**Kick-off: calibration bench for linear potentiometers**

Our sensor customers check linear potentiometers by hand against a dial gauge. It is slow and depends on the operator. They need a desk-type bench that moves the slider, compares its voltage with true position and logs the result. We plan 20 a year at a works cost of €18,000 or less, including any tooling.

**Sensor (fixed):** up to 536 mm long, 24 wide and 10 high, on a flange 36 wide and 4 thick; 450 mm stroke plus 2 mm overtravel each end. The slider has a 5 mm vee across its top. Three terminals at 5 mm pitch lie on top at one end, above a rebate 2 mm deep and 10.5 long.

**Performance**
- 600 mm travel, 100 N along it, 200 mm/s on return; 3 kg of tooling on the moving member.
- Position at the sensor known within 0.02 mm over 450 mm, at 18 to 28 °C.
- Slider friction is recorded. A stuck slider never sees more than 50 N.
- A sensor can't be connected the wrong way round.
- The measuring head must not drop if air or power fails.

**Operator**
- Stands, or sits on a high stool: knee space 350 wide, 380 deep and 600 high above the floor, with a footrest for 300 N in it.
- Leaning on the worktop with 500 N must not disturb a measurement.
- 25 mm finger room at both ends of travel (ISO 13854), and an emergency stop.

**Site**
- Rolls sideways through a 900 mm doorway. No wider than 1,350 mm, no higher than 1,550 mm, at most 250 kg.
- 230 V single phase, 600 W. Shop air, at least 5 bar, on a G1/4 connection.
- Carries a 22 inch monitor with VESA 100 holes.
- Clean workshop, some dust, one shift.

Processes and suppliers are open.

---

**What the numbers ask for**

Three loads matter: 100 N along the sensor, 3 kg of tooling on the moving member, and 500 N from a leaning operator. The first two are small. The third must not reach the measurement, so the worktop and the measuring structure have to be separate. The 0.02 mm target decides how position is read, and the 1,350 mm width decides where the axis goes.

**Beside the sensor, not in line with it**

An actuator in line with the sensor needs 600 travel + 146 carriage + 93 motor bracket + 100 motor + 536 sensor = 1,475 mm, which is too wide. A gantry over the sensor fits, but its rails stand where the operator's hands work the clamps.

I put the axis behind the sensor in a closed housing. An arm comes forward through a slot 914 by 28 mm, and a baffle behind the slot is there to hold back dust. The price is leverage: the sensor line lies 325 mm from the screw and 255 mm from the scale. At 255 mm, 0.02 mm is only 78 microradians of yaw, so the axis error is mapped with a reflector or gauge held on the arm, 20 mm behind the sensor line.

**A bed that ignores the desk**

Axis and fixture share one 12 mm aluminium bedplate on three shimmed pads, so a twisted frame doesn't twist it. It lies 4 mm under the worktop, which has openings for both units. Bolting them to the worktop would save the plate, but every lean would move them. I estimate 1.3 mm of sag under 500 N, still to be tested.

**Driving 600 mm**

A toothed belt on a 60 mm per turn pulley, driven directly by a 0.64 N·m servo, gives 0.64 × 2π / 0.06 = 67 N. It would need a reducer. A linear motor works against the cost aim. A 16 × 20 ball screw coupled directly to that 200 W servo gives 0.64 × 2π × 0.9 / 0.02 = 181 N. At 100 N it needs 0.35 N·m, and 200 mm/s is 600 rpm.

The drive is limited to 100 N. With about 11 kg of effective moving mass the carriage stops from 200 mm/s in 0.2² × 11 / (2 × 100) m, or just over 2 mm, so the limit switches sit 8 mm before the rubber buffers.

Two size 15 rails 90 mm apart carry four blocks, 84 mm apart along the travel. 100 N at 325 mm is 32.5 N·m, or 193 N sideways per block, against a rating of 11.4 kN. At the slot the arm is 19 mm thick, with a cable groove and a finger notch. Taking only 39 by 14 mm there, 3 kg at 216 mm gives 5 MPa, and 100 N sideways adds 6.

**Where true position comes from**

The motor encoder alone won't do: a steel screw that warms by 5 K grows 450 × 11.5e-6 × 5 = 0.026 mm. An optical scale of 1 micron resolution lies on the axis base, with a Pt100 beside it for correction.

**A head that lets go**

The slider is driven by a hardened 60° cone that seats in its vee without play. A fork would leave backlash at each reversal. A round 10 × 30 air cylinder at 3.5 bar pushes with 27 N; an electric slide would add a second drive. A lift spring gives 8 N up against a head of 4.4 N, so the head stays up without air. With the spring compressed, 16 N reach the pin.

If the slider sticks, the control ends the sweep at 20 N on the load cell. Should that fail, the cone climbs out: 16 / tan 30° = 28 N without friction, and an estimated 35 to 45 N with it.

**Holding and connecting the sensor**

Five stations at 104 mm pitch take three nests with six toe clamps, to suit different lengths. The end stop has a toe that enters the rebate under the terminals. A reversed sensor stops against it 10 mm early, and its end stays 3 mm clear of the contact tips. A bought air slide lowers three spring pins; they need 3 × 1.5 = 4.5 N of its 27 N.

**Desk, cabinets and knees**

The frame is welded S235 tube with 2 mm walls: 75 × 50 corner posts, 50 × 50 inner posts and 40 × 100 bearers under the bed. Power parts go in the left cabinet; computer, meter and conditioner board go in the right, away from the servo drive. Between them is the knee space, with a folded footrest. A drawer holds keyboard and mouse. The monitor stands above the housing, so it adds no depth. The left castors stand 47 mm further in than the right ones.

**Making twenty a year**

At this volume the cost aim rules out castings and dies.
- **Tubes** are sawn and MIG welded. Panel and slide holes are drilled afterwards, so weld distortion doesn't shift them.
- **Sheet** is mostly DC01, laser-cut and folded with inside radii equal to its thickness, then powder coated. Backplates and small brackets are bare galvanised steel, and the monitor stand is S355. M4 holes that meet the frame are 5.5 mm.
- **The main axis, head and fixture pieces** are milled 6061, anodised. The axis base is roughed from both sides and released before its rail seats are cut.
- **Round pieces** are turned; the probe pin is also hardened and ground.
- **The worktop** is routed phenolic laminate. The contact block is milled acetal, which insulates the pins.

Screw, guides, motor, scale, cylinders, valves, castors, instruments and most electrics are bought.

**Wires, tubes and stopping**

Two air tubes and three leads run along the arm's groove and neck, under a guard and into a drag chain, where the read head's lead joins them. Motor cables drop through the bedplate at the left end.

The stop button has two contacts into a safety relay. It removes drive torque, opens the drive's contactor and cuts the valves' supply. The valves' springs then return head and contacts to the top while air is present. The computer stays on.

**Building and servicing**

Weld, drill and coat the frame; fit the cabinets; shim the bedplate; fit worktop and housing. The axis, fixture and head are built on the bench and set on dowels. With its screws out or eased, the lid lifts and slides out under the monitor, and the scale lies open. A cover gives access for greasing.

**Check against the brief**

- **Sensor size:** met. Between the limit switches the pin reaches 4 mm beyond the stroke at one end and 146 mm at the other.
- **600 mm travel:** met. The buffers allow 616 mm, and the limit switches open 8 mm before each, which leaves 616 - 2 × 8 = 600 mm in use. Buffers 600 mm apart would leave only 584. The bedplate ends 548 - 545 = 3 mm short of the frame's side rail, so the axis base ends close behind the block of the screw's far bearing.
- **100 N, 200 mm/s:** met at the carriage; 181 N rated, 600 rpm. The cone lets go of a slider well before 100 N.
- **3 kg tooling:** met; 11 MPa at the neck with 100 N sideways. Even tripled for the notch, that is far below the 95 MPa or so that 6061-T6 bears in fatigue.
- **0.02 mm:** to be tested, at 18 and 28 °C too. The 255 mm offset is the main risk. An error budget for yaw, heat and the head's give has to come first.
- **Friction record, 50 N limit:** the load cell records it; the 35 to 45 N release is to be tested. The head has no eye bolt for rod-type sensors: one pinned to it would have no such release, and the brief asks for no such sensor.
- **Wrong way round:** met.
- **Head stays up:** met with a sound spring, 8 N against 4.4 N. The contact slide has no lift spring and may settle on the terminals without air.
- **Knee space:** met; 409 mm between screw heads, 433 deep, 673 high from the floor. The footrest takes the lowest 138 mm at the back.
- **Footrest, 300 N:** met; 29 MPa with the load at mid-span and shared by the front and rear edges, and about 2 × 29 = 58 MPa with all of it on the front edge, against a design yield of 140 MPa for DC01.
- **Leaning, 500 N:** to be tested. The strip between the openings is the weak place, and bedplate and worktop still share one frame. If the strip reaches the bedplate, it needs a stiffening bar.
- **Finger room:** met. With the carriage just touching its buffers, 34 mm are left at the slot's right end and 33 mm at the left between head and contact block. A hard run into the rubber can't take more than its length of 8 mm, which leaves 33 - 8 = 25 mm; with only 27 mm at the touch, rubber that gives 3 mm would already take too much. The left buffer and switch are set in as far as the sensor allows: the pin has 4 - 2 = 2 mm to spare there. A finger hit at 200 mm/s may see about 185 N, to be tested: ISO/TS 15066 allows a finger 280 N in a short blow and 140 N in a lasting squeeze, and the drive is limited to 100 N.
- **Emergency stop:** met with a latching button on two channels; its performance level to ISO 13849-1 is still to be worked out.
- **Size:** met; 1,215 mm wide with a castor turned out, 813 deep over the air gauge, 1,372 high.
- **250 kg:** estimated at 195 to 215 kg, to be weighed.
- **230 V, 600 W:** met; 150 computer + 105 instruments and monitor + 67 for the 24 V supply + 250 drive = 572 W. The drive's share is generous: 100 N at 0.2 m/s is 20 W.
- **Air, VESA 100:** met; the regulator is set to 3.5 bar.
- **Dust, one shift:** to be tested; the baffle and the guides' wipers are there for it.
- **€18,000:** not costed. No dedicated tooling, a direct-driven screw and bought guides serve it.

The lift spring has little fatigue margin, an estimated 1.2, so it is a service part. A broken one could let the head drop when air fails, so its change interval has to be worked out before release.

I won't release the model below until the finger hit is tested and the other open points above, cost included, are settled.

design.py (build123d, millimetres) builds the pieces and their assembly, and ends with product, the parts list, where each made piece names the folder of its shop programs. Its other words: bodies: what moves as one, the first standing still; joins: how the copies of a body hold; joints: a tree, each at 0 in the pose drawn; stops: copies that meet at the end of a range; couples: gears, screws, belts and cables; springs: their two ends; cables: drawn only; order: each copy with the way it comes from, and how far; show: about six seconds of the product at work; slings: cloth or cord fast to two bodies; carries: the load of its use; yearly: how many are made in a year; spec: the ratings, loads, sizes and flows of such a product; drives: what moves each axis; tools: tool points with their payload; unit: two parts of one bought reducer or screw. Part 1 of 5:

FILE: design.py
"""Calibration bench for linear potentiometers: a welded desk, a ball-screw axis in a slotted housing, a pneumatic head and a clamping fixture."""

import math
from functools import cache

from build123d import *


UP, DOWN, RIGHT, LEFT, BACK, FRONT = (0, 0, 1), (0, 0, -1), (1, 0, 0), (-1, 0, 0), (0, 1, 0), (0, -1, 0)
SIDES = (-1, 1)
LOW = (Align.CENTER, Align.CENTER, Align.MIN)
PITCH = {3: 0.5, 4: 0.7, 5: 0.8, 6: 1, 8: 1.25}  # ISO metric coarse
CLEAR = {3: 3.4, 4: 4.5, 5: 5.5, 6: 6.6, 8: 9}
LOOSE = {4: 5.5, 5: 6.6}  # clearance holes that meet a weldment
COUNTERBORE = {3: 6.5, 4: 8, 5: 10, 6: 11}
CAP_HEAD = {3: (5.5, 3, 2.5), 4: (7, 4, 3), 5: (8.5, 5, 4), 6: (10, 6, 5), 8: (13, 8, 6)}  # ISO 4762: across, high, key
BUTTON_HEAD = {3: (5.7, 1.65, 2), 4: (7.6, 2.2, 2.5), 5: (9.5, 2.75, 3), 6: (10.5, 3.3, 4)}  # ISO 7380
CLINCH_HOLE, CLINCH_BODY = 5.4, 7.9  # self-clinching nut M4
STANDOFF_HOLE, RIVET_HOLE, INSERT = 4.2, 6, (5.5, 8)  # for a standoff M3, a rivet nut M4 and a brass insert M4
SHIM_T = 1  # nominal: shims are picked at assembly
LEAD_IN = 0.5
PRESS = 0.02  # a through hole is reamed this much under size where an ISO 2338 m6 pin hangs by its press fit alone


def grid(xs, ys, zs):
    """Every point with one of xs, ys and zs; a single number stands for itself."""
    xs, ys, zs = (v if isinstance(v, (tuple, list, range)) else [v] for v in (xs, ys, zs))
    return [(x, y, z) for x in xs for y in ys for z in zs]


def span(size, middle=0):
    return middle - size / 2, middle + size / 2


def row(count, pitch, middle=0):
    return [middle + (k - (count - 1) / 2) * pitch for k in range(count)]


def shift(points, by):
    return [tuple(a + b for a, b in zip(p, by)) for p in points]


# ---- Desk frame
HALF_WIDTH, RIM_T, RIM_H = 600, 2, 38
FRAME_X = HALF_WIDTH - RIM_T
Y_FRONT, Y_BACK = -333, 375
Y_MIDDLE = (Y_FRONT + Y_BACK) / 2
TUBE, TUBE_WALL, TUBE_R = 50, 2, 4
POST_W, TOP_RAIL_H, LINTEL_H = 75, 75, 30
BEARER_W, BEARER_H, END_CAP_T = 40, 100, 3
Z_BASE, Z_LINTEL, Z_FRAME, Z_TOP = 108, 673, 843, 855
Z_SILL, Z_TOP_RAIL = Z_BASE + TUBE, Z_FRAME - TOP_RAIL_H
Z_BEARER = Z_TOP_RAIL + TUBE
INNER_X = FRAME_X - POST_W
SIDE_X = FRAME_X - TUBE / 2
FRONT_RAIL_Y, REAR_RAIL_Y = Y_FRONT + TUBE / 2, Y_BACK - TUBE / 2
SIDE_RAIL_L = Y_BACK - Y_FRONT - 2 * TUBE
KNEE_X = {-1: -245, 1: 172}  # the knee opening's two sides
KNEE_POST_X = {s: KNEE_X[s] + s * TUBE / 2 for s in SIDES}
OPENING = {s: INNER_X - s * KNEE_X[s] - TUBE for s in SIDES}  # door openings
MID_POST_Y, PAD_RAIL_Y = 75, -175
PLATE_Y, KNEE_BACK_Y = span(TUBE, MID_POST_Y)
RAIL_HOLES_Y, RAIL_HOLE_Z, TOP_HOLE_Z = (-260, -60, 60, 260), 123, 779
POST_SIDE_HOLES, POST_FACE_HOLES = (300, 600), (250, 450, 650)
REAR_HOLES_X = row(4, 320)
WORKTOP_HOLES_Y, ACCESS_D = span(460), 12
PAD_T, PAD_W, PAD_X, CASTOR_X = 15, 94, {-1: (-597, -462), 1: (503, 597)}, {-1: -503, 1: 550}
CASTOR_Y, CASTOR_HOLES, CASTOR_PLATE, CASTOR_TRAIL, WHEEL_D = span(598, Y_MIDDLE), span(58), 6, 36, 55
CASTOR_H = Z_BASE - PAD_T
CASTORS = [(CASTOR_X[s], y, CASTOR_H) for s in SIDES for y in CASTOR_Y]

# ---- Panels, doors and drawer
PANEL_T, SHEET_T, PLATE_T = 1.2, 1.5, 2
CUT_EDGE_R = 0.3  # every laser-cut edge is brushed round from both faces, before folding and coating; not drawn
NOSE_Y, NOSE_Z, BEVEL_Z, CAP_W = -375, 815, 726, 30
BEVEL_SLOPE = (Y_FRONT - NOSE_Y) / (BEVEL_Z - Z_LINTEL)
PANEL_Z, SIDE_PANEL_W, REAR_PANEL_W = (112, 790), 622, 1060
RIB_X, RIB_W, RIB_H, RIB_L = (-505, -160, 160, 505), 30, 20, 590  # channels that stiffen the rear panel
LEDGE_Y, LEDGE_H = -95, 30
FLOOR_Y, FLOOR_INSET, SHELF_Z = -310, 6, 400
DOOR_GAP, DOOR_DEEP, DOOR_SWING = 3, 18, 115
PIVOT_IN, PIVOT_BACK, PIVOT_D, PIVOT_L, PIVOT_BUSH = 15, 9, 5, 10, (8, 10)
STRAP_IN, STRAP_BACK, STRAP_W, STRAP_T = 120, 27, 16, 1.2  # the check strap's eyes, from the pivot; it is taut 9 degrees before the door meets its post
DOOR_H = Z_LINTEL - Z_SILL - 2 * DOOR_GAP
DOOR_AT = {s: (s * (INNER_X - PIVOT_IN), Y_FRONT + PIVOT_BACK, Z_SILL + DOOR_GAP) for s in SIDES}
STRAP_AT = {s: (DOOR_AT[s][0] - s * STRAP_IN, DOOR_AT[s][1], Z_LINTEL - DOOR_GAP - PANEL_T) for s in SIDES}
STOP_W, STOP_T, STOP_H, CAM_PLAY = 20, 3, 480, 1
LATCH_W, LATCH_H, LATCH_T, LATCH_IN, LATCH_Z = 38, 122, 6, 59, 452
SPINDLE_UP, LATCH_HOLES, LATCH_CUT = 36, span(108), (22, 94)
LATCH_AT = {s: (KNEE_X[s] + s * (TUBE + LATCH_IN), Y_FRONT, LATCH_Z) for s in SIDES}
DOOR_STUD, CLIP_UP, CLIP_Z = (50, 60), PIVOT_BACK - PANEL_T, 298  # earth stud from the pivot and the lower edge, and the clip for its wire
DRAWER_W, DRAWER_Z, DRAWER_GAP, DRAWER_TRAVEL = 722, (717, 772), 2.5, 300
PULL_W, PULL_Z, PULL_Y = 88, 700, (-365, -335)
PULL_LIP, PULL_MOUTH, PULL_WALL, PULL_END = 13, 18, 2, 10  # a 19 mm fingertip hooks behind the lip
PULL_HOLES = grid(span(PULL_W - PULL_END), sum(PULL_Y) / 2, 0)
TRAY_W, TRAY_Z, TRAY_H, TRAY_BACK = 700, 727, 35, 44
SLIDE_T, SLIDE_H, SLIDE_Y = 12.7, 35, (-355, 45)  # side-mounted ball slide 35 x 400
SLIDE_Z = TRAY_Z + TRAY_H / 2
SLIDE_FIXED_Y, SLIDE_MOVING_Y = (-255, -130, 10), (-320, -180, -40)
BEARER_X = TRAY_W / 2 + SLIDE_T + SHIM_T + BEARER_W / 2

# ---- Worktop and housing
WINDOW_X, WINDOW_Y, WINDOW_R = (-495, 540), (80, 328), 8  # the bedplate closes it from below
HOUSING_Y, WALL_TOP, WALL_FOOT = 51.5, 1005, 24
WALL_BACK_Y = Y_BACK - SHEET_T
SLOT_L, SLOT_X, SLOT_Z, SLOT_LIP = 914, 15, 951, 9
LID_Z, LID_H, LID_PLAY = 1009.5, 30.5, 1
LID_WINDOW = (1000, 165, 258)  # long, wide, middle
BEAM_L, BEAM_H, BEAM_Y = 1140, 25, 76  # carries the lid over the slot
FRONT_FEET = grid(row(4, 360), HOUSING_Y + 16, 0)
BACK_FEET = grid(row(4, 360), WALL_BACK_Y - 14, 0)
END_Y, END_FEET_Y, END_TOP_Y, END_FOOT_IN = (HOUSING_Y + WALL_BACK_Y) / 2, span(220), span(250), 14
STAND_TOP_Z = 991
COVER_HOLES = grid(0, (120, 356), 0)
BAFFLE_Y, BAFFLE_Z, BAFFLE_L, BAFFLE_STUDS = 145, 942, 1020, grid(row(4, 290), 157, 0)
GROMMET_AT, GROMMET_D = (-222, 280), 40
SOCKET_X, JACK_Z, SOCKET_Z = (-537, -514), 952, (926, 909)
STOP_AT, START_AT, GUARD = (553, 932), (524, 875), (76, 92, 40)
MONITOR, MONITOR_X, MONITOR_Z, VESA = (484, 40, 316), 22, 1214, span(100)  # VESA 100
STAND_W, STAND_NECK, STAND_T, STAND_Z, STAND_SHOULDER, STAND_R = 128, 116, 3, 795, 1040, 24
STAND_HOLES_X, STAND_FOOT_Z, STAND_LEG, STAND_LEG_Z = span(80), 818, 25, 1005

# ---- X axis; heights count from the bedplate
BED_X, BED_Y, BED_T, BED_PAD, BED_EARTH = (-505, 545), (-228, 322), 12, (32, 8), (-415, 300, 0)
Z_BED = Z_BEARER + BED_PAD[1] + SHIM_T + BED_T  # 4 under the worktop, which sags 1.3 when it is leant on
BED_BOLTS = [(-BEARER_X, 264, 0), (BEARER_X, 264, 0), (-70, PAD_RAIL_Y, 0)]
SIGNAL_DROP, MOTOR_DROP, STOP_DROP, DROP_D = (-470, 120, 0), (-470, 280, 0), (505, 261, 0), 30  # cables pass the bedplate here
AXIS_Y, HEAD_X, X_RANGE = 175, 3, (-194, 422)  # with either buffer squeezed flat, 25 mm are left for a finger
BASE_X, BASE_W, BASE_H, BASE_FLOOR, CHANNEL_W = (-372, 525), 140, 42, 12, 62
RAIL_Y, RAIL_SEAT, RAIL_L, RAIL_PITCH = span(90), 39, 780, 60  # size 15 profile rails
RAIL_W, RAIL_SINK, GUIDE_H, BLOCK_W, BLOCK_HOLES, BLOCK_X = 15, 5.3, 28, 34, span(26), span(84)
RAIL_X = HEAD_X + sum(X_RANGE) / 2
RAIL_HOLES = row(13, RAIL_PITCH)
BASE_BOLTS, BASE_DOWELS = grid((-245, -85, 195, 445), span(40), 0), [(-175, 20, 0), (375, 20, 0)]
SCREW_H, SCREW_D, LEAD = 43, 16, 20  # on this lead, screw and rotor add only 7 kg to the carriage
CARRIAGE_L, CARRIAGE_Y, CARRIAGE_T = 146, (-109, BASE_W / 2 + 2), 15  # the limit flag on its rear edge runs 2 clear of the base
SHOULDER_W, SHOULDER_H = 6, 3  # the front blocks lie against it
CARRIAGE_H = RAIL_SEAT + GUIDE_H
BUFFER_D, BUFFER, BUFFER_UP = 15, 8, CARRIAGE_H + CARRIAGE_T / 2 - SCREW_H
FIXED_LIP, FAR_LIP, BEARING_W, SPACER_L = 6, 2, 8, 8  # the spacer keeps the lock nut two pitches off the end of its thread
BED_DOWEL_SEAT, CARRIAGE_DOWEL_SEAT = 6 - PRESS, 4 - PRESS
DOWEL_SLOT = (9, 6.03)  # takes the second dowel of a long pair
SHORT_SLOT = (5, 4.02, 7)  # takes the second dowel of a 4 mm pair: long, wide, deep
FIXED_X = HEAD_X + X_RANGE[0] - CARRIAGE_L / 2 - BUFFER - FIXED_LIP  # the screw's two shoulders
FAR_X = HEAD_X + X_RANGE[1] + CARRIAGE_L / 2 + BUFFER + FAR_LIP
JOURNAL, JOURNAL_L, JOURNAL_THREAD, DRIVE_END, DRIVE_END_L = 12, 36, 14, 10, 15  # end form for a BK12 support
FIXED_BORE, FAR_BORE, END_BLOCK_T = 28, 26, 16  # bearings 7001 and 6000
BRACKET_W, BRACKET_Z = CHANNEL_W - 0.1, (BASE_FLOOR - SCREW_H, 40)
MOTOR_FACE, MOTOR_PILOT, MOTOR_PCD, MOTOR_W, MOTOR_FLANGE, MOTOR_SHAFT = -87, 50, 70, 60, 8, 14  # 60 mm servo flange
MOTOR_HOLES = grid(0, span(MOTOR_PCD / math.sqrt(2)), span(MOTOR_PCD / math.sqrt(2)))
CAP_SEAT, CAP_D, CAP_T, CAP_BORE, CAP_HOLES = -17.5, 46, 7, 23, grid(0, span(26), span(26))
CAP_GAP = 0.5  # under the cap's flange, so that its screws clamp the outer rings
CAP_SPIGOT = CAP_GAP - CAP_SEAT - 2 * BEARING_W
COUPLING_WINDOW = (-54, 44, 32, 9)  # middle, long, high, corner
BRACKET_FEET, BRACKET_DOWEL = grid((-64, -4), span(48), 0), (-8, 0, 0)
END_FEET, END_SINK = grid(END_BLOCK_T / 2 - FAR_LIP, span(44), 0), 31  # screwed from above, so that the ball screw comes out in place
NUT_D, NUT_L, NUT_FLANGE, NUT_PCD = 28, 58, 10, 38  # DIN 69051 form B ball nut
NUT_SEAT = NUT_D + 0.4  # the nut finds the screw's line before its flange is tightened
NUT_HOLES = grid(0, span(NUT_PCD / math.sqrt(2)), span(NUT_PCD / math.sqrt(2)))
NUT_BRACKET, NUT_BOLTS, NUT_DOWELS = (40, 54, -22), grid(span(24), span(42), 0), grid(0, span(42), 0)
SCALE_L, SCALE_T, SCALE_H, SCALE_GAP = 700, 1.5, 29, 0.8
READER, READER_X, READER_HOLES, READER_BOLTS = (36, 14, 16), 52, span(28), span(14)
READER_Y = -BASE_W / 2 - SCALE_T - SCALE_GAP - READER[1] / 2
PT100, PT100_H = (20, 3, 8), 10
LIMIT, LIMIT_HOLES, LIMIT_H, LIMIT_GAP = (28, 10, 18), span(16), 28, 0.8
FLAG_X, FLAG_W, FLAG_HOLES, FLAG_SET, LIMIT_EARLY = -42, 30, span(10), 3, 8  # slots set the gap; the switches open three braking ways before the buffers
LIMIT_X = [HEAD_X + FLAG_X + end + s * (FLAG_W / 2 - LIMIT_EARLY) for s, end in zip(SIDES, X_RANGE)]
CHAIN_Y, CHAIN_END, CHAIN_HOLES, CHAIN_X = 298, (30, 36, 20), span(18), 45
CHAIN_BOLTS, TRAY_X, TRAY_BOLTS = grid((25, 55), 20, 0), (40, 535), (527,)  # no screw head under the chain
CHAIN_FIXED_X, CHAIN_DROP = 75, (0, CHAIN_Y, 0)

# ---- Arm and head; the head's heights count from the top of the arm
LINE_Y = -150  # the sensor's centre line
ARM_W, ARM_NOSE, ARM_FOOT, ARM_TOP, ARM_T = 52, -170, (66, 106), 990, 25
ARM_NECK, ARM_STEPS = (955, 974), (15, 40)  # through the slot
ARM_BOLTS, ARM_DOWELS = grid(span(36), span(24, sum(ARM_FOOT) / 2), 0), grid(span(36), sum(ARM_FOOT) / 2, 0)
GROOVE_W, GROOVE_Y, GROOVE_Z = 20, -105, 969
LEAD_GUARD_W, LEAD_GUARD_Y, LEAD_GUARD_Z = 48, (ARM_STEPS[1] + 2, BAFFLE_Y - 9), (BAFFLE_Z - 5, ARM_NECK[1] + PANEL_T)
LEAD_GUARD_TONGUE, LEAD_GUARD_HOLES = (GROOVE_W + 4, 38), grid(span(36), sum(ARM_FOOT) / 2, 0)  # the tongue covers the groove: wide, long
LEAD_GUARD_LIP, LEAD_GUARD_FOOT = 7, 14
NOTCH_DEEP, NOTCH_L, NOTCH_R = 13, 44, 10  # room for a finger at the slot's right end
UPRIGHT_T, UPRIGHT_H, UPRIGHT_FACE = 20, 156, -28
UPRIGHT_FOOT, UPRIGHT_TOP_X, UPRIGHT_KNEE, FINGER_X, FINGER_Z, SLIT_TOP = (-9, 29), -2, (22, 18), -18, 46, 95
UPRIGHT_BOLTS, UPRIGHT_DOWELS = (grid(span(pitch, sum(UPRIGHT_FOOT) / 2), 0, 0) for pitch in (12, 28))
Z_STROKE = 30
MINI_RAIL_Z, MINI_RAIL_L, MINI_H, MINI_BLOCK_Z, MINI_HOLES = 101, 100, 13, 128, span(20)  # size 12 miniature rail
MINI_RAIL_HOLES, MINI_RAIL_W, MINI_BLOCK_W, MINI_BLOCK_L = row(4, 25), 12, 27, 45.4
SEAT, SEAT_R, SEAT_PLAY = 1.5, 3, 1  # rail, block and load cell lie in seats, whose front walls set the pin on the sensor's line
SLIDER_T, SLIDER_Y, SLIDER_Z = 11, (-17, 36), (4, 168)
SLIDER_X = (UPRIGHT_FACE - MINI_H + SEAT - SLIDER_T, UPRIGHT_FACE - MINI_H + SEAT)
EYE_AT, EYE_W, EYE_TO_NOSE, ROD_END = (-22, 26, 148), 8, 78, 28  # ISO 6432 cylinder 10 x 30
LUG_X, LUG_W, LUG_Z, LUG_HOLES = 7, 16, (40, 50), span(8, EYE_AT[1])
LIFT_AT, LIFT_POCKET, LIFT_GUIDE, LIFT_GUIDE_WAY = (0, EYE_AT[1], 0), (12, 22), (8, 60), 8.6  # the spring that holds the head up without air
LIFT_GUIDE_SEAT = LIFT_GUIDE[0] - PRESS
LIFT_SPRING = {"wire": 0.9, "outer": 11, "active_coils": 24, "free_length": 92, "fitted_length": LUG_Z[0] + LIFT_POCKET[1]}  # 8 N up, 16 N down; the head weighs 4.4 N
CELL_X, CELL_W, CELL_Z, CELL_FOOT, CELL_BOLTS, CELL_FEET = (-68, -51), 12, (-5, 78), 20, (63, 73), (-64, -55)
BAR_X, BAR_W, BAR_T = (-91, -45), 16, 12
PROBE_X, PROBE_Z, PROBE_D, PROBE_TIP, PROBE_CONE = -84, (-58.5, 8), 6, 0.8, 60
PROBE_SLOPE = math.tan(math.radians(PROBE_CONE / 2))
ADAPTER_AT, ADAPTER_D, ADAPTER_L, ADAPTER_NECK, ADAPTER_STUD, ADAPTER_BORE, ADAPTER_LOCK = (-130, 979), 18, 40, (12, 17, 24), 9, (6, 14), 32

# ---- Fixture; heights count from its top
FIXTURE_X, FIXTURE_W, FIXTURE_Z = (-408, 264), 130, 890
FIXTURE_H = FIXTURE_Z - Z_BED
STATION_X = row(5, 104, -48)  # a nest fits each of them, to suit the sensor's length
NEST_X, NEST_HOLES, NEST_SINK, CLAMP_BOLT_Y = STATION_X[::2], span(52), 4.5, span(58)
CLAMP_INSERT, CLAMP_INSERT_PITCH = (10, 10), 1.25  # thin-wall key-locking insert, M6 in M10 x 1.25; steel, as the clamp screws are worked at every test
FIXTURE_BOLTS, FIXTURE_DOWELS = grid((-320, 245), span(108), 0), grid((-280, 215), -54, 0)
FIXTURE_POCKETS, FIXTURE_POCKET = row(3, 185, -50), (170, 84, 25)
TONGUE_W, TONGUE_H = 12, 2
NEST, NEST_FENCE = (100, 104, 6), 3
CLAMP_L, CLAMP_Y, CLAMP_H, CLAMP_HEEL, CLAMP_BACK = 48, (14, 45), 16, 7, 6
SENSOR_X, SENSOR_W, SENSOR_H, SENSOR_FOOT, SENSOR_R = (-329, 207), 24, 10, (36, 4), 6
SENSOR_STROKE, OVERTRAVEL, WIPER_VEE = span(450, -41), 2, 5
CLAMP_SPRING = {"wire": 0.7, "outer": 9, "active_coils": 4, "free_length": 16, "fitted_length": NEST[2] + SENSOR_FOOT[1]}  # 6 N
END_STOP, END_STOP_BOLT = (36, 36, 11), -348
KEY_L, KEY_H, KEY_PLAY = 10, 2, 0.5  # the stop's toe enters a rebate under the sensor's terminals
TOWER_X, TOWER_Y, TOWER_H, TOWER_BOLTS, TOWER_SINK = (-406, -367), (-40, -16), 74, grid((-398, -376), -28, 0), 11
TABLE_X, TABLE_W, TABLE_Z, TABLE_BOLTS = (-386, -356), 32, (20, 104), grid(-380, 0, (38, 64))
TABLE_T, TABLE_SPAN, CONTACT_STROKE = 6, (50, 80), 30
CONTACT_X, CONTACT_Z, CONTACT_HOLES, PIN_X, PIN_Y, PIN_D = -318, (56, 68), span(22), -323, row(3, 5), 2.4
TOWER_WAY = (-382, 42, 40, 16)  # tubes and leads pass down here: x, y, long, wide

# ---- Electrics and air
POWER_PLATE, SIGNAL_PLATE = ((-590, -253), (190, 690)), ((180, 590), (430, 690))
PLATE_FACE = PLATE_Y - PLATE_T
DIN_X, DIN_L, DIN_H, DIN_Z, DIN_HOLES = -425, 260, 7.5, (270, 440), span(220)  # EN 60715 rail, 35 x 7.5
DUCT_X, DUCT_L, DUCT_Z, DUCT_HOLES, DUCT_PITCH = -415, 275, (355, 520), span(200), 12.5
DRIVE_AT, DRIVE_HOLES, FILTER_AT, FILTER_HOLES, EARTH_AT = (-475, 618), span(126), (-533.75, 618), span(76), (-310, 215)
BOARD, BOARD_AT, BOARD_HOLES, BOARD_UP = (160, 100, 1.6), (400, 600), grid(row(3, 75), span(90), 0), 10
TERMINAL_PITCH, BOARD_TERMINALS = 5.08, {  # name: x, upper or lower edge, ways
    "supply": (-54, 1, 3), "valves": (-24, 1, 4), "load cell": (24, 1, 4), "contacts": (54, 1, 3), "computer": (-40, -1, 9), "meter": (22, -1, 4), "source": (58, -1, 2)}
BOX, BOX_AT, BOX_HOLES, BOX_PORTS, BOX_PLUG = (100, 20, 30), (265, 600), span(72), row(6, 13), 20
PC, PC_AT, PC_HOLES = (200, 330, 180), (372, -100, Z_SILL + SHEET_T), grid(span(220), span(260), 0)
METER_AT, SOURCE_AT = (336, -140, SHELF_Z), (484, -140, SHELF_Z)
VALVES_AT, VALVE_HOLES = (-120, 230, Z_SILL + SHEET_T), grid(span(70), 0, 0)
FAN_AT, FAN_HOLES, VENT_Z = [(s * 420, 600) for s in SIDES], span(105), row(16, 10, 270)  # the fans blow out, so no warm air rises to the scale
INLET_AT, INLET_HOLES, ISOLATOR_AT, ISOLATOR_HOLES = (-210, 220), span(40), (-210, 700), span(36)
REGULATOR_AT, REGULATOR_HOLES, AIR_WAY, AIR_HOLE, MONITOR_WAY = (-100, 660), span(34), (-120, 440), 12, (MONITOR_X, 740)
GRIP_CUT, GRIP_HOLES, GRIP_T, CORD_X = (36, 24), span(48), 14, span(9)  # the monitor's plugs pass through the cut-out
REAR_Y, REAR_STUD, SIDE_STUD = Y_BACK + PANEL_T, (-310, Y_BACK, 240), (200, 260)
FLOOR_STUD, HOUSING_STUD = (-490, -80, Z_SILL + SHEET_T), (-477, WALL_BACK_Y - SHEET_T, 940)


# ---- Features that many pieces share

def facing(points, way):
    return [Plane(p, z_dir=way).location for p in points]


def block(x, y, z, mode=Mode.ADD):
    """A box between the two values of x, y and z."""
    with Locations((min(x), min(y), min(z))):
        Box(abs(x[1] - x[0]), abs(y[1] - y[0]), abs(z[1] - z[0]), align=Align.MIN, mode=mode)


def bosses(points, way, d, length):
    with Locations(*facing(points, way)):
        Cylinder(d / 2, length, align=LOW)


def holes(points, way, d, depth):
    """Holes whose mouths lie at points and look along way."""
    with Locations(*facing(points, way)):
        Cylinder(d / 2, depth, align=(Align.CENTER, Align.CENTER, Align.MAX), mode=Mode.SUBTRACT)


def tapped(points, way, m, depth, pitch=None):
    """Blind threads, drilled three pitches deeper."""
    pitch = pitch or PITCH[m]
    holes(points, way, m, depth)
    holes(points, way, round(m - pitch, 1), depth + 3 * pitch)


def counterbored(points, way, m, depth, sink):
    holes(points, way, CLEAR[m], depth)
    holes(points, way, COUNTERBORE[m], sink)


def seats(points, way, d, depth):
    """Reamed or bored holes with a lead-in."""
    holes(points, way, d, depth)
    with Locations(*facing(points, way)):
        Cone(d / 2 - LEAD_IN, d / 2 + LEAD_IN, 2 * LEAD_IN, align=(Align.CENTER, Align.CENTER, Align.MAX), mode=Mode.SUBTRACT)


def rivet_holes(points, way):
    """Countersunk in a tube's wall, so that the rivet nuts lie flush."""
    seats(points, way, RIVET_HOLE, TUBE_WALL)


def windows(plane, points, long, wide, corner, depth):
    """Rounded rectangles cut from plane against its normal."""
    with BuildSketch(plane) as cut:
        with Locations(*points):
            RectangleRounded(long, wide, corner) if 2 * corner < wide else SlotOverall(long, wide)
    extrude(cut.sketch, -depth, mode=Mode.SUBTRACT)


def outline(plane, points):
    with BuildSketch(plane) as shape:
        Polygon(*points, align=None)
    return shape.sketch


def corners(x, y):
    return [(x[0], y[0]), (x[1], y[0]), (x[1], y[1]), (x[0], y[1])]


def folded(plane, points, t):
    """The section of a sheet folded along points, which run anticlockwise round its outside; the inside radius is t."""
    outer = [Vector(p) for p in points]
    normals = [Vector(a.Y - b.Y, b.X - a.X).normalized() for a, b in zip(outer, outer[1:])]
    inner = [p + (a + b) * t / (1 + a.dot(b)) for p, a, b in zip(outer, normals[:1] + normals, normals + normals[-1:])]
    with BuildSketch(plane) as section:
        with BuildLine():
            FilletPolyline(*outer, radius=2 * t)
            FilletPolyline(*inner, radius=t)
            Line(outer[0], inner[0])
            Line(outer[-1], inner[-1])
        make_face()
    return section.sketch


def flange(a, b, up, height, t):
    """Folds a flange toward up along the edge a to b of a sheet's outer face; seen from up, the sheet lies on the left."""
    a, b, up = Vector(a), Vector(b), Vector(up)
    along = (b - a).normalized()
    with BuildSketch(Plane(a, x_dir=along.cross(up), z_dir=-along)) as section:
        with BuildLine():
            CenterArc((0, 2 * t), 2 * t, -90, 90)
            Polyline((2 * t, 2 * t), (2 * t, height), (t, height), (t, 2 * t))
            CenterArc((0, 2 * t), t, -90, 90)
            Line((0, 0), (0, t))
        make_face()
    extrude(section.sketch, (b - a).length, dir=along)


def pan(plane, points, heights, t):
    """A sheet with its outer face on plane; edge k of its anticlockwise outline is folded up to heights[k], or left plain at 0."""
    outer = [Vector(p) for p in points]
    normals = [Vector(a.Y - b.Y, b.X - a.X).normalized() for a, b in zip(outer, outer[1:] + outer[:1])]
    inset = [2 * t * bool(h) for h in heights]
    flat = []
    for k, p in enumerate(outer):
        a, b, cos = normals[k - 1], normals[k], normals[k - 1].dot(normals[k])
        flat.append(p + (a * (inset[k - 1] - cos * inset[k]) + b * (inset[k] - cos * inset[k - 1])) / (1 - cos * cos))
    extrude(outline(plane, [(p.X, p.Y) for p in flat]), t, dir=plane.z_dir)
    for k, height in enumerate(heights):
        if height:
            a, b = flat[k], flat[(k + 1) % len(flat)]
            gap = (b - a).normalized() * 0.3  # keeps two flanges apart at a corner
            a, b = a + gap * bool(heights[k - 1]), b - gap * bool(heights[(k + 1) % len(flat)])
            flange(plane.from_local_coords(a), plane.from_local_coords(b), plane.z_dir, height, t)


def tube(plane, w, h, length):
    """A hollow section, centred on plane."""
    with BuildSketch(plane) as section:
        RectangleRounded(w, h, TUBE_R)
        RectangleRounded(w - 2 * TUBE_WALL, h - 2 * TUBE_WALL, TUBE_R - TUBE_WALL, mode=Mode.SUBTRACT)
    extrude(section.sketch, length / 2, both=True)


FACING_BACK = Plane((0, 0, 0), x_dir=UP, z_dir=BACK)  # its sketches are drawn in (z, x)
FACING_DOWN = Plane((0, 0, 0), x_dir=BACK, z_dir=DOWN)  # in (y, x)


# ---- Welded frame; each tube lies about its own middle, and the holes for panels are drilled after welding

DOOR_POST_Z, MID_POST_Z = (Z_BASE + Z_LINTEL) / 2, (Z_SILL + Z_TOP_RAIL) / 2
BOTTOM_RAIL_Z, TOP_RAIL_Z = Z_BASE + TUBE / 2, Z_FRAME - TOP_RAIL_H / 2


def make_corner_post():
    with BuildPart() as post:
        tube(Plane.XY, POST_W, TUBE, Z_FRAME - Z_BASE)
    return post.part


def make_door_post():
    with BuildPart() as post:
        tube(Plane.XY, TUBE, TUBE, Z_LINTEL - Z_BASE)
        rivet_holes(grid(TUBE / 2, 0, [z - DOOR_POST_Z for z in POST_SIDE_HOLES]), RIGHT)
    return post.part


def make_middle_post():
    with BuildPart() as post:
        tube(Plane.XY, TUBE, TUBE, Z_TOP_RAIL - Z_SILL)
        rivet_holes(grid(TUBE / 2, 0, [z - MID_POST_Z for z in POST_SIDE_HOLES]), RIGHT)
        for s in SIDES:
            rivet_holes(grid(0, s * TUBE / 2, [z - MID_POST_Z for z in POST_FACE_HOLES]), (0, s, 0))
    return post.part


def sill(side):
    with BuildPart() as rail:
        tube(Plane.YZ, TUBE, TUBE, OPENING[side])
        holes([(side * (OPENING[side] / 2 - PIVOT_IN), PIVOT_BACK - TUBE / 2, TUBE / 2)], UP, PIVOT_BUSH[0], TUBE_WALL)
    return rail.part


def make_left_sill():
    return sill(-1)


def make_right_sill():
    return sill(1)


def make_bottom_rear_rail():
    with BuildPart() as rail:
        tube(Plane.YZ, TUBE, TUBE, 2 * INNER_X)
        rivet_holes(grid(REAR_HOLES_X, TUBE / 2, RAIL_HOLE_Z - BOTTOM_RAIL_Z), BACK)
    return rail.part


def make_bottom_side_rail():
    with BuildPart() as rail:
        tube(Plane.XZ, TUBE, TUBE, SIDE_RAIL_L)
        rivet_holes(grid(TUBE / 2, RAIL_HOLES_Y, RAIL_HOLE_Z - BOTTOM_RAIL_Z), RIGHT)
    return rail.part


def make_top_side_rail():
    with BuildPart() as rail:
        tube(Plane.XZ, TUBE, TOP_RAIL_H, SIDE_RAIL_L)
        rivet_holes(grid(TUBE / 2, RAIL_HOLES_Y, TOP_HOLE_Z - TOP_RAIL_Z), RIGHT)
        holes(grid(0, WORKTOP_HOLES_Y, TOP_RAIL_H / 2), UP, LOOSE[4], TUBE_WALL)
        holes(grid(0, WORKTOP_HOLES_Y, -TOP_RAIL_H / 2), DOWN, ACCESS_D, TUBE_WALL)  # for the screw's head and the key
    return rail.part


def make_top_front_rail():
    with BuildPart() as rail:
        tube(Plane.YZ, TUBE, TOP_RAIL_H, 2 * INNER_X)
    return rail.part


def make_top_rear_rail():
    with BuildPart() as rail:
        tube(Plane.YZ, TUBE, TOP_RAIL_H, 2 * INNER_X)
        rivet_holes(grid(REAR_HOLES_X, TUBE / 2, TOP_HOLE_Z - TOP_RAIL_Z), BACK)
        rivet_holes(grid([MONITOR_X + x for x in STAND_HOLES_X], TUBE / 2, STAND_FOOT_Z - TOP_RAIL_Z), BACK)
    return rail.part


def make_lintel():
    with BuildPart() as rail:
        tube(Plane.YZ, TUBE, LINTEL_H, 2 * INNER_X)
        holes(grid([DOOR_AT[s][0] for s in SIDES], PIVOT_BACK - TUBE / 2, -LINTEL_H / 2), DOWN, PIVOT_BUSH[0], TUBE_WALL)
        rivet_holes(grid([STRAP_AT[s][0] for s in SIDES], PIVOT_BACK + STRAP_BACK - TUBE / 2, -LINTEL_H / 2), DOWN)
    return rail.part


def make_bearer():
    with BuildPart() as rail:
        tube(Plane.XZ, BEARER_W, BEARER_H, SIDE_RAIL_L)
        for s in SIDES:
            rivet_holes(grid(s * BEARER_W / 2, [y - Y_MIDDLE for y in SLIDE_FIXED_Y], SLIDE_Z - Z_BEARER + BEARER_H / 2), (s, 0, 0))
        holes([(0, BED_BOLTS[0][1] - Y_MIDDLE, BEARER_H / 2)], UP, CLEAR[8], TUBE_WALL)  # for the bed screw's tip
    return rail.part


def make_cross_rail():
    with BuildPart() as rail:
        tube(Plane.YZ, TUBE, TUBE, 2 * BEARER_X - BEARER_W)
        holes([(BED_BOLTS[2][0], 0, TUBE / 2)], UP, CLEAR[8], TUBE_WALL)  # for the bed screw's tip
    return rail.part


def castor_pad(side):
    with BuildPart() as pad:
        block([x - CASTOR_X[side] for x in PAD_X[side]], span(PAD_W), (0, PAD_T))
        fillet(pad.edges().filter_by(Axis.Z), 3)
        holes(grid(CASTOR_HOLES, CASTOR_HOLES, 0), DOWN, 6, PAD_T)
    return pad.part


def make_left_castor_pad():
    return castor_pad(-1)


def make_right_castor_pad():
    return castor_pad(1)


def make_bed_pad():
    with BuildPart() as pad:
        Box(BED_PAD[0], BED_PAD[0], BED_PAD[1], align=LOW)
        fillet(pad.edges().filter_by(Axis.Z), 3)
        holes([(0, 0, 0)], DOWN, 8, BED_PAD[1])
    return pad.part


def make_bearer_cap():
    with BuildPart() as cap:
        Box(BEARER_W - 2, END_CAP_T, BEARER_H - TUBE - 2)
        fillet(cap.edges().filter_by(Axis.Y), TUBE_R - 1)
    return cap.part


def make_post_cap():
    with BuildPart() as cap:
        Box(TUBE - 2, TUBE - 2, END_CAP_T, align=(Align.CENTER, Align.CENTER, Align.MAX))
        fillet(cap.edges().filter_by(Axis.Z), TUBE_R - 1)
    return cap.part


def make_pivot_bush():
    with BuildPart() as bush:
        Cylinder(PIVOT_BUSH[0] / 2, PIVOT_BUSH[1], align=(Align.CENTER, Align.CENTER, Align.MAX))
        Hole(2)
    return bush.part


def make_door_stop():
    with BuildPart() as strip:
        Box(STOP_W, STOP_T, STOP_H)
    return strip.part


def make_floor():
    with BuildPart() as floor:
        block(span(2 * (FRAME_X - FLOOR_INSET)), (FLOOR_Y, Y_BACK - FLOOR_INSET), (0, SHEET_T))
        block((KNEE_X[-1] - FLOOR_INSET, KNEE_X[1] + FLOOR_INSET), (FLOOR_Y, KNEE_BACK_Y + 2), (0, SHEET_T), Mode.SUBTRACT)
        with Locations(*grid(span(2 * FRAME_X - POST_W), (FRONT_RAIL_Y, REAR_RAIL_Y), 0)):
            Box(POST_W + 2, TUBE + 2, SHEET_T, align=LOW, mode=Mode.SUBTRACT)
        with Locations(*grid(list(KNEE_POST_X.values()), (FRONT_RAIL_Y, MID_POST_Y), 0), *grid(span(2 * SIDE_X), MID_POST_Y, 0)):
            Box(TUBE + 2, TUBE + 4, SHEET_T, align=LOW, mode=Mode.SUBTRACT)
        holes(shift(PC_HOLES, (*PC_AT[:2], 0)) + shift(VALVE_HOLES, (*VALVES_AT[:2], 0)), DOWN, CLINCH_HOLE, SHEET_T)
    return floor.part


def make_shelf():
    with BuildPart() as shelf:
        pan(FACING_DOWN, corners((Y_FRONT + TUBE, PLATE_Y), (KNEE_X[1] + FLOOR_INSET, FRAME_X - FLOOR_INSET)), (0, 20, 0, 20), SHEET_T)
    return shelf.part


def make_rim():
    with BuildPart() as rim:
        path = [(-HALF_WIDTH, Y_BACK), (-HALF_WIDTH, Y_FRONT - RIM_T), (HALF_WIDTH, Y_FRONT - RIM_T), (HALF_WIDTH, Y_BACK)]
        extrude(folded(Plane.XY, path, RIM_T), RIM_H, dir=DOWN)
    return rim.part


def bevel(z):
    """The point of the apron's bevel at height z, as (y, z) from the frame's front."""
    return NOSE_Y - Y_FRONT + (BEVEL_Z - z) * BEVEL_SLOPE, z


def make_apron():
    with BuildPart() as apron:
        path = [(0, NOSE_Z), (NOSE_Y - Y_FRONT, NOSE_Z), bevel(BEVEL_Z), bevel(Z_LINTEL + SHEET_T)]
        extrude(folded(Plane.YZ, path, SHEET_T), HALF_WIDTH - CAP_W, both=True)
        block(span(DRAWER_W + 2 * DRAWER_GAP), (NOSE_Y - Y_FRONT, bevel(BEVEL_Z - 2)[0] + 2), (BEVEL_Z, DRAWER_Z[1] + DRAWER_GAP), Mode.SUBTRACT)
        for width, z in ((DRAWER_W + 2 * DRAWER_GAP, DRAWER_Z[0] - DRAWER_GAP), (PULL_W + 2 * DRAWER_GAP, PULL_Z - DRAWER_GAP)):
            with Locations(Plane((0, *bevel(z)), x_dir=RIGHT, z_dir=(0, -BEVEL_SLOPE, 1))):
                Box(width, 12, 2 * (BEVEL_Z - z), align=LOW, mode=Mode.SUBTRACT)  # drawer opening, and the notch for its pull
    return apron.part


def make_left_apron_cap():
    with BuildPart() as cap:
        shape = [(0, NOSE_Z), (NOSE_Y - Y_FRONT, NOSE_Z), bevel(BEVEL_Z), bevel(Z_LINTEL)]
        pan(Plane.YZ, shape, (CAP_W, CAP_W, CAP_W, 0), SHEET_T)
    return cap.part


def make_right_apron_cap():
    with BuildPart() as cap:
        add(make_left_apron_cap())
        mirror(about=Plane.YZ, mode=Mode.REPLACE)
    return cap.part


# ---- Panels, doors and drawer

SIDE_SCREWS = grid(0, [Y_MIDDLE + y for y in RAIL_HOLES_Y], (RAIL_HOLE_Z, TOP_HOLE_Z))
REAR_SCREWS = grid(REAR_HOLES_X, 0, (RAIL_HOLE_Z, TOP_HOLE_Z))
KNEE_SCREWS = grid(0, (FRONT_RAIL_Y, MID_POST_Y), POST_SIDE_HOLES) + [(0, Y_MIDDLE + RAIL_HOLES_Y[0], RAIL_HOLE_Z)]
LEDGE_SCREWS = grid(0, [Y_MIDDLE + y for y in RAIL_HOLES_Y[1:3]], RAIL_HOLE_Z)
KNEE_BACK_SCREWS = grid(list(KNEE_POST_X.values()), 0, POST_FACE_HOLES[::2])
Z_ROOF = Z_LINTEL + LINTEL_H
FAN_SCREWS = [p for x, z in FAN_AT for p in shift(grid(FAN_HOLES, 0, FAN_HOLES), (x, 0, z))]
INLET_SCREWS = shift(grid(INLET_HOLES, 0, 0), (INLET_AT[0], 0, INLET_AT[1]))
ISOLATOR_SCREWS = shift(grid(ISOLATOR_HOLES, 0, 0), (ISOLATOR_AT[0], 0, ISOLATOR_AT[1]))
REGULATOR_SCREWS = shift(grid(REGULATOR_HOLES, 0, 0), (REGULATOR_AT[0], 0, REGULATOR_AT[1]))
GRIP_SCREWS = shift(grid(GRIP_HOLES, 0, 0), (MONITOR_WAY[0], 0, MONITOR_WAY[1]))


def make_side_panel():
    with BuildPart() as panel:
        block((0, PANEL_T), span(SIDE_PANEL_W, Y_MIDDLE), PANEL_Z)
        fillet(panel.edges().filter_by(Axis.X), 3)
        holes(SIDE_SCREWS, LEFT, LOOSE[4], PANEL_T)
    return panel.part


def make_rear_panel():
    with BuildPart() as panel:
        block(span(REAR_PANEL_W), (0, PANEL_T), PANEL_Z)
        fillet(panel.edges().filter_by(Axis.Y), 3)
        holes(REAR_SCREWS, FRONT, LOOSE[4], PANEL_T)
        holes(FAN_SCREWS + ISOLATOR_SCREWS + REGULATOR_SCREWS + GRIP_SCREWS, FRONT, CLEAR[4], PANEL_T)
        holes(INLET_SCREWS, FRONT, CLEAR[3], PANEL_T)
        holes([(x, 0, z) for x, z in FAN_AT], FRONT, 114, PANEL_T)
        holes([(ISOLATOR_AT[0], 0, ISOLATOR_AT[1])], FRONT, 10, PANEL_T)
        holes([(AIR_WAY[0], 0, AIR_WAY[1])], FRONT, AIR_HOLE, PANEL_T)
        windows(Plane.XZ, [MONITOR_WAY], *GRIP_CUT, 3, PANEL_T)
        windows(Plane.XZ, [INLET_AT], 28, 20, 2, PANEL_T)
        windows(Plane.XZ, [(x, z) for x, _ in FAN_AT for z in VENT_Z], 120, 5, 2.5, PANEL_T)  # inlet slots, too narrow for a finger
    return panel.part


def make_rear_panel_rib():
    with BuildPart() as rib:
        pan(Plane.XZ, corners(span(RIB_W), span(RIB_L)), (0, RIB_H, 0, RIB_H), PANEL_T)
    return rib.part


def make_knee_wall():
    with BuildPart() as wall:
        block((0, PANEL_T), (Y_FRONT + TUBE_R, KNEE_BACK_Y - 1), (PANEL_Z[0], Z_ROOF - 1))
        block((0, PANEL_T), (Y_FRONT, Y_FRONT + TUBE + 1), (Z_LINTEL - 1, Z_ROOF), Mode.SUBTRACT)
        holes(KNEE_SCREWS + LEDGE_SCREWS, LEFT, LOOSE[4], PANEL_T)
    return wall.part


def make_knee_back():
    with BuildPart() as panel:
        block((KNEE_POST_X[-1] - 15, KNEE_POST_X[1] + 15), (0, PANEL_T), (Z_SILL + 3, Z_TOP_RAIL - 3))
        block((KNEE_X[-1] + 2, KNEE_X[1] - 2), (0, PANEL_T), (PANEL_Z[0], Z_SILL + 3))
        holes(KNEE_BACK_SCREWS, FRONT, LOOSE[4], PANEL_T)
    return panel.part


def make_knee_roof():
    with BuildPart() as roof:
        pan(Plane.XY, corners((KNEE_POST_X[-1] - 15, KNEE_POST_X[1] + 15), (FRONT_RAIL_Y, PLATE_Y)), (0, 0, 12, 0), PANEL_T)
    return roof.part


def make_ledge():
    """Stiff enough for the operator's feet."""
    x = (KNEE_X[-1] + PANEL_T + SHIM_T, KNEE_X[1] - PANEL_T - SHIM_T)
    with BuildPart() as ledge:
        pan(FACING_DOWN, corners((LEDGE_Y, KNEE_BACK_Y - 1), x), [LEDGE_H] * 4, PLATE_T)
        holes(shift(LEDGE_SCREWS, (x[0], 0, -Z_BASE - LEDGE_H)), LEFT, LOOSE[4], x[1] - x[0])
    return ledge.part


def door(side):
    """About the foot of its pivot."""
    x = sorted((side * (PIVOT_IN - DOOR_GAP), side * (PIVOT_IN + DOOR_GAP - OPENING[side])))
    latch = (LATCH_AT[side][0] - DOOR_AT[side][0], -PIVOT_BACK, LATCH_Z - DOOR_AT[side][2])
    with BuildPart() as leaf:
        pan(FACING_BACK.offset(-PIVOT_BACK), corners((0, DOOR_H), x), [DOOR_DEEP] * 4, PANEL_T)
        holes([(0, 0, 0)], DOWN, PIVOT_D + 0.25, DOOR_H)
        holes([(-side * STRAP_IN, 0, DOOR_H)], UP, 4, PANEL_T)
        windows(Plane.XZ.offset(PIVOT_BACK), [latch[::2]], *LATCH_CUT, 2, PANEL_T)
        holes(shift(grid(0, 0, LATCH_HOLES), latch), FRONT, CLEAR[4], PANEL_T)
    return leaf.part


def make_left_door():
    return door(-1)


def make_right_door():
    return door(1)


def make_drawer_tray():
    with BuildPart() as tray:
        pan(Plane.XY, corners(span(TRAY_W), (NOSE_Y + SHEET_T, TRAY_BACK)), (TRAY_H, TRAY_H, TRAY_H, TRAY_H), PANEL_T)
        holes(grid(TRAY_W / 2, SLIDE_MOVING_Y, TRAY_H / 2), RIGHT, CLEAR[4], TRAY_W)
        holes(PULL_HOLES, DOWN, CLEAR[4], PANEL_T)
    return tray.part


def make_drawer_front():
    with BuildPart() as front:
        path = [(NOSE_Y - Y_FRONT + 14, DRAWER_Z[1]), (NOSE_Y - Y_FRONT, DRAWER_Z[1]), bevel(BEVEL_Z), bevel(DRAWER_Z[0])]
        extrude(folded(Plane.YZ, path, SHEET_T), DRAWER_W / 2, both=True)
    return front.part


# ---- Worktop and housing; the walls stand on z = 0

WALL_H = WALL_TOP - Z_TOP
END_FEET_AT = grid(span(2 * (FRAME_X - END_FOOT_IN)), [END_Y + y for y in END_FEET_Y], 0)
LID_HOLES = grid(span(2 * (FRAME_X - END_FOOT_IN)), [END_Y + y for y in END_TOP_Y], 0)
WORKTOP_SCREWS = grid(span(2 * SIDE_X), [Y_MIDDLE + y for y in WORKTOP_HOLES_Y], 0)
STAND_TOP_SCREWS = grid([MONITOR_X + x for x in STAND_HOLES_X], 0, STAND_TOP_Z)
JACKS, SOCKETS = grid(SOCKET_X, HOUSING_Y, JACK_Z), grid(SOCKET_X, HOUSING_Y, SOCKET_Z)


def make_worktop():
    t = Z_TOP - Z_FRAME
    with BuildPart() as top:
        block(span(2 * FRAME_X - 2), (Y_FRONT + 1, Y_BACK), (0, t))
        fillet(top.edges().filter_by(Axis.Z), 3)
        windows(Plane.XY.offset(t), [(sum(WINDOW_X) / 2, sum(WINDOW_Y) / 2)], WINDOW_X[1] - WINDOW_X[0], WINDOW_Y[1] - WINDOW_Y[0], WINDOW_R, t)
        windows(Plane.XY.offset(t), [(sum(FIXTURE_X) / 2, LINE_Y)], FIXTURE_X[1] - FIXTURE_X[0] + 4, FIXTURE_W + 4, 6, t)
        holes(FRONT_FEET + BACK_FEET + END_FEET_AT, DOWN, 5, t)
        holes(WORKTOP_SCREWS, DOWN, INSERT[0], INSERT[1] + 1)
    return top.part

def make_housing_front():
    """On both sides of the slot its top edge is folded in, and the lid's beam lies on it."""
    half, top = FRAME_X - SHEET_T, LID_Z - SHEET_T - BEAM_H - Z_TOP - 2 * SHEET_T
    with BuildPart() as wall:
        pan(FACING_BACK, corners((0, top), span(2 * half)), (0, 0, 0, WALL_FOOT), SHEET_T)
        slot, lip = span(SLOT_L, SLOT_X), span(SLOT_L - 2 * SHEET_T, SLOT_X)
        for left, right in ((-half, slot[0]), (slot[1], half)):
            flange((left, 0, top), (right, 0, top), BACK, SLOT_LIP, SHEET_T)
        lip_z = SLOT_Z - Z_TOP - 2 * SHEET_T
        block(slot, (0, SHEET_T), (lip_z, top), Mode.SUBTRACT)
        with Locations(*grid(span(SLOT_L - SHEET_T, SLOT_X), 0, lip_z)):
            Box(SHEET_T, 2 * SHEET_T, 2 * SHEET_T, mode=Mode.SUBTRACT)  # bend reliefs
        flange((lip[0], 0, lip_z), (lip[1], 0, lip_z), BACK, SLOT_LIP, SHEET_T)
        holes(shift(FRONT_FEET, (0, -HOUSING_Y, 0)), DOWN, LOOSE[5], SHEET_T)
        holes(shift(JACKS, (0, -HOUSING_Y, -Z_TOP)), FRONT, 12.2, SHEET_T)
        holes(shift(SOCKETS, (0, -HOUSING_Y, -Z_TOP)), FRONT, 6.2, SHEET_T)
        holes([(STOP_AT[0], 0, STOP_AT[1] - Z_TOP)], FRONT, 22.3, SHEET_T)  # IEC 60947-5-1 panel hole
        holes([(START_AT[0], 0, START_AT[1] - Z_TOP)], FRONT, 19.2, SHEET_T)
    return wall.part


def make_housing_end():
    """It stands on its lower flange, and the lid lies on its upper one."""
    length, top = WALL_BACK_Y - HOUSING_Y, LID_Z - SHEET_T - Z_TOP
    end = length / 2 - WALL_FOOT - 1
    with BuildPart() as wall:
        block((0, SHEET_T), span(length), (2 * SHEET_T, top - 2 * SHEET_T))
        flange((0, -end, 2 * SHEET_T), (0, end, 2 * SHEET_T), RIGHT, WALL_FOOT, SHEET_T)
        flange((0, end, top - 2 * SHEET_T), (0, -end, top - 2 * SHEET_T), RIGHT, WALL_FOOT, SHEET_T)
        holes(grid(END_FOOT_IN, END_FEET_Y, 0), DOWN, LOOSE[5], SHEET_T)
        holes(grid(END_FOOT_IN, END_FEET_Y, top), UP, 11, SHEET_T)  # for the screws of the lower flange and their key
        holes(grid(END_FOOT_IN, END_TOP_Y, top), UP, CLINCH_HOLE, SHEET_T)
    return wall.part


def make_housing_back():
    with BuildPart() as wall:
        pan(Plane.XZ, corners(span(2 * (FRAME_X - SHEET_T)), (0, WALL_H)), (WALL_FOOT, 0, 0, 0), SHEET_T)
        holes(shift(BACK_FEET, (0, -WALL_BACK_Y, 0)), DOWN, LOOSE[5], SHEET_T)
        holes(shift(STAND_TOP_SCREWS, (0, 0, -Z_TOP)), BACK, CLINCH_HOLE, SHEET_T)
    return wall.part


def make_lid():
    """With the stand's screws eased it lifts and slides out under the monitor, and the scale lies open."""
    half, slot = FRAME_X + LID_PLAY + SHEET_T, 2 * (STAND_TOP_Z - LID_Z + LID_H) + LOOSE[4]
    with BuildPart() as lid:
        pan(FACING_DOWN, corners((HOUSING_Y - LID_PLAY - SHEET_T, Y_BACK), span(2 * half)), [LID_H] * 4, SHEET_T)
        windows(Plane.XY, [(0, LID_WINDOW[2])], *LID_WINDOW[:2], 10, SHEET_T)  # to grease the guides
        holes(COVER_HOLES, UP, CLINCH_HOLE, SHEET_T)
        holes(BAFFLE_STUDS, UP, 4, SHEET_T)
        holes(LID_HOLES, UP, LOOSE[4], SHEET_T)
        windows(FACING_BACK.offset(Y_BACK), [(-LID_H, x) for x, _, _ in STAND_TOP_SCREWS], slot, LOOSE[4], LOOSE[4] / 2, SHEET_T)
    return lid.part


def make_lid_beam():
    with BuildPart() as beam:
        tube(Plane.YZ, TUBE, BEAM_H, BEAM_L)
    return beam.part


def make_lid_cover():
    with BuildPart() as cover:
        block(span(2 * (FRAME_X - SHEET_T)), (HOUSING_Y + SHEET_T, WALL_BACK_Y - SHEET_T), (0, SHEET_T))
        fillet(cover.edges().filter_by(Axis.Z), 3)
        holes(COVER_HOLES + LID_HOLES, DOWN, LOOSE[4], SHEET_T)
        holes([(*GROMMET_AT, 0)], DOWN, GROMMET_D, SHEET_T)
    return cover.part


def make_baffle():
    with BuildPart() as baffle:
        pan(FACING_BACK.offset(BAFFLE_Y), corners((BAFFLE_Z - LID_Z + SHEET_T, 0), span(BAFFLE_L)), (0, 24, 0, 0), PANEL_T)
        holes(BAFFLE_STUDS, UP, CLEAR[4], PANEL_T)
    return baffle.part


def make_monitor_stand():
    top, flat = MONITOR_Z + VESA[1] + 12, STAND_W / 2 - 2 * STAND_T
    with BuildPart() as stand:
        block(span(STAND_W), (0, STAND_T), (STAND_LEG_Z + STAND_T, STAND_SHOULDER + STAND_R))
        fillet(stand.edges().filter_by(Axis.Y).group_by(Axis.Z)[-1], STAND_R)
        block(span(STAND_NECK), (0, STAND_T), (STAND_Z, top))
        fillet(stand.edges().filter_by(Axis.Y).group_by(Axis.Z)[-1], 8)
        flange((flat, 0, STAND_LEG_Z), (flat, 0, STAND_Z), BACK, STAND_LEG, STAND_T)
        flange((-flat, 0, STAND_Z), (-flat, 0, STAND_LEG_Z), BACK, STAND_LEG, STAND_T)
        holes(grid(STAND_HOLES_X, 0, (STAND_FOOT_Z, STAND_TOP_Z)), FRONT, LOOSE[4], STAND_T)
        holes(shift(grid(VESA, 0, VESA), (0, 0, MONITOR_Z)), FRONT, CLEAR[4], STAND_T)
    return stand.part


POWER_SCREWS = grid((-SIDE_X, KNEE_POST_X[-1]), PLATE_FACE, POST_FACE_HOLES[::2])
SIGNAL_SCREWS = grid((KNEE_POST_X[1], SIDE_X), PLATE_FACE, POST_FACE_HOLES[1:])
DIN_SCREWS = grid([DIN_X + x for x in DIN_HOLES], PLATE_FACE, DIN_Z)
DUCT_SCREWS = grid([DUCT_X + x for x in DUCT_HOLES], PLATE_FACE, DUCT_Z)
DRIVE_SCREWS = grid(DRIVE_AT[0], PLATE_FACE, [DRIVE_AT[1] + z for z in DRIVE_HOLES])
FILTER_SCREWS = grid(FILTER_AT[0], PLATE_FACE, [FILTER_AT[1] + z for z in FILTER_HOLES])
UNIT_SCREWS = DIN_SCREWS + DUCT_SCREWS + DRIVE_SCREWS + FILTER_SCREWS
BOARD_SCREWS = [(BOARD_AT[0] + x, PLATE_FACE, BOARD_AT[1] + y) for x, y, _ in BOARD_HOLES]
BOX_SCREWS = grid([BOX_AT[0] + x for x in BOX_HOLES], PLATE_FACE, BOX_AT[1])


def make_power_backplate():
    with BuildPart() as plate:
        block(POWER_PLATE[0], (0, PLATE_T), POWER_PLATE[1])
        fillet(plate.edges().filter_by(Axis.Y), 3)
        holes(shift(POWER_SCREWS, (0, -PLATE_FACE, 0)), FRONT, LOOSE[4], PLATE_T)
        holes(shift(UNIT_SCREWS, (0, -PLATE_FACE, 0)), FRONT, CLINCH_HOLE, PLATE_T)
        holes([(EARTH_AT[0], 0, EARTH_AT[1])], FRONT, 6, PLATE_T)
    return plate.part


def make_signal_backplate():
    with BuildPart() as plate:
        block(SIGNAL_PLATE[0], (0, PLATE_T), SIGNAL_PLATE[1])
        fillet(plate.edges().filter_by(Axis.Y), 3)
        holes(shift(SIGNAL_SCREWS, (0, -PLATE_FACE, 0)), FRONT, LOOSE[4], PLATE_T)
        holes(shift(BOARD_SCREWS, (0, -PLATE_FACE, 0)), FRONT, STANDOFF_HOLE, PLATE_T)
        holes(shift(BOX_SCREWS, (0, -PLATE_FACE, 0)), FRONT, CLINCH_HOLE, PLATE_T)
    return plate.part


def make_conditioner_board():
    with BuildPart() as board:
        Box(*BOARD, align=LOW)
        holes(BOARD_HOLES, DOWN, 3.2, BOARD[2])
    return board.part


# ---- X axis

def make_bedplate():
    """Its top is z = 0."""
    with BuildPart() as bed:
        block(BED_X, BED_Y, (-BED_T, 0))
        fillet(bed.edges().filter_by(Axis.Z), 10)
        windows(Plane.XY, [(TOWER_WAY[0], LINE_Y + TOWER_WAY[1])], TOWER_WAY[2] + 12, 2 * TOWER_WAY[3], 8, BED_T)
        holes([CHAIN_DROP, SIGNAL_DROP, MOTOR_DROP, STOP_DROP], UP, DROP_D, BED_T)
        holes(BED_BOLTS, UP, CLEAR[8], BED_T)
        holes(shift(BASE_BOLTS, (0, AXIS_Y, 0)) + shift(FIXTURE_BOLTS, (0, LINE_Y, 0)), UP, 6, BED_T)
        seats(shift(BASE_DOWELS, (0, AXIS_Y, 0)) + shift(FIXTURE_DOWELS, (0, LINE_Y, 0)), UP, BED_DOWEL_SEAT, BED_T)
        holes(grid(TRAY_BOLTS, CHAIN_Y, 0) + grid([CHAIN_FIXED_X + x for x in CHAIN_HOLES], CHAIN_Y, 0) + [BED_EARTH], UP, 4, BED_T)
    return bed.part


def dowel_slot(dowel, z):
    """In an underside at height z, along the desk."""
    windows(Plane((0, 0, z), x_dir=RIGHT, z_dir=DOWN), [(dowel[0], -dowel[1])], *DOWEL_SLOT, DOWEL_SLOT[1] / 2, 10.5)


def dowel_pair(points, way, depth):
    """A reamed hole places the piece on the first 4 mm dowel; a slot that points at it takes the second, whatever their distance."""
    first, second = map(Vector, points)
    long, wide, deep = SHORT_SLOT
    mouth = Plane(second, x_dir=second - first, z_dir=way)
    seats(points[:1], way, 4, depth)
    windows(mouth, [(0, 0)], long, wide, wide / 2, deep)
    with BuildSketch(mouth) as lead_in:
        SlotOverall(long + 2 * LEAD_IN, wide + 2 * LEAD_IN)
    extrude(lead_in.sketch, -2 * LEAD_IN, taper=45, mode=Mode.SUBTRACT)
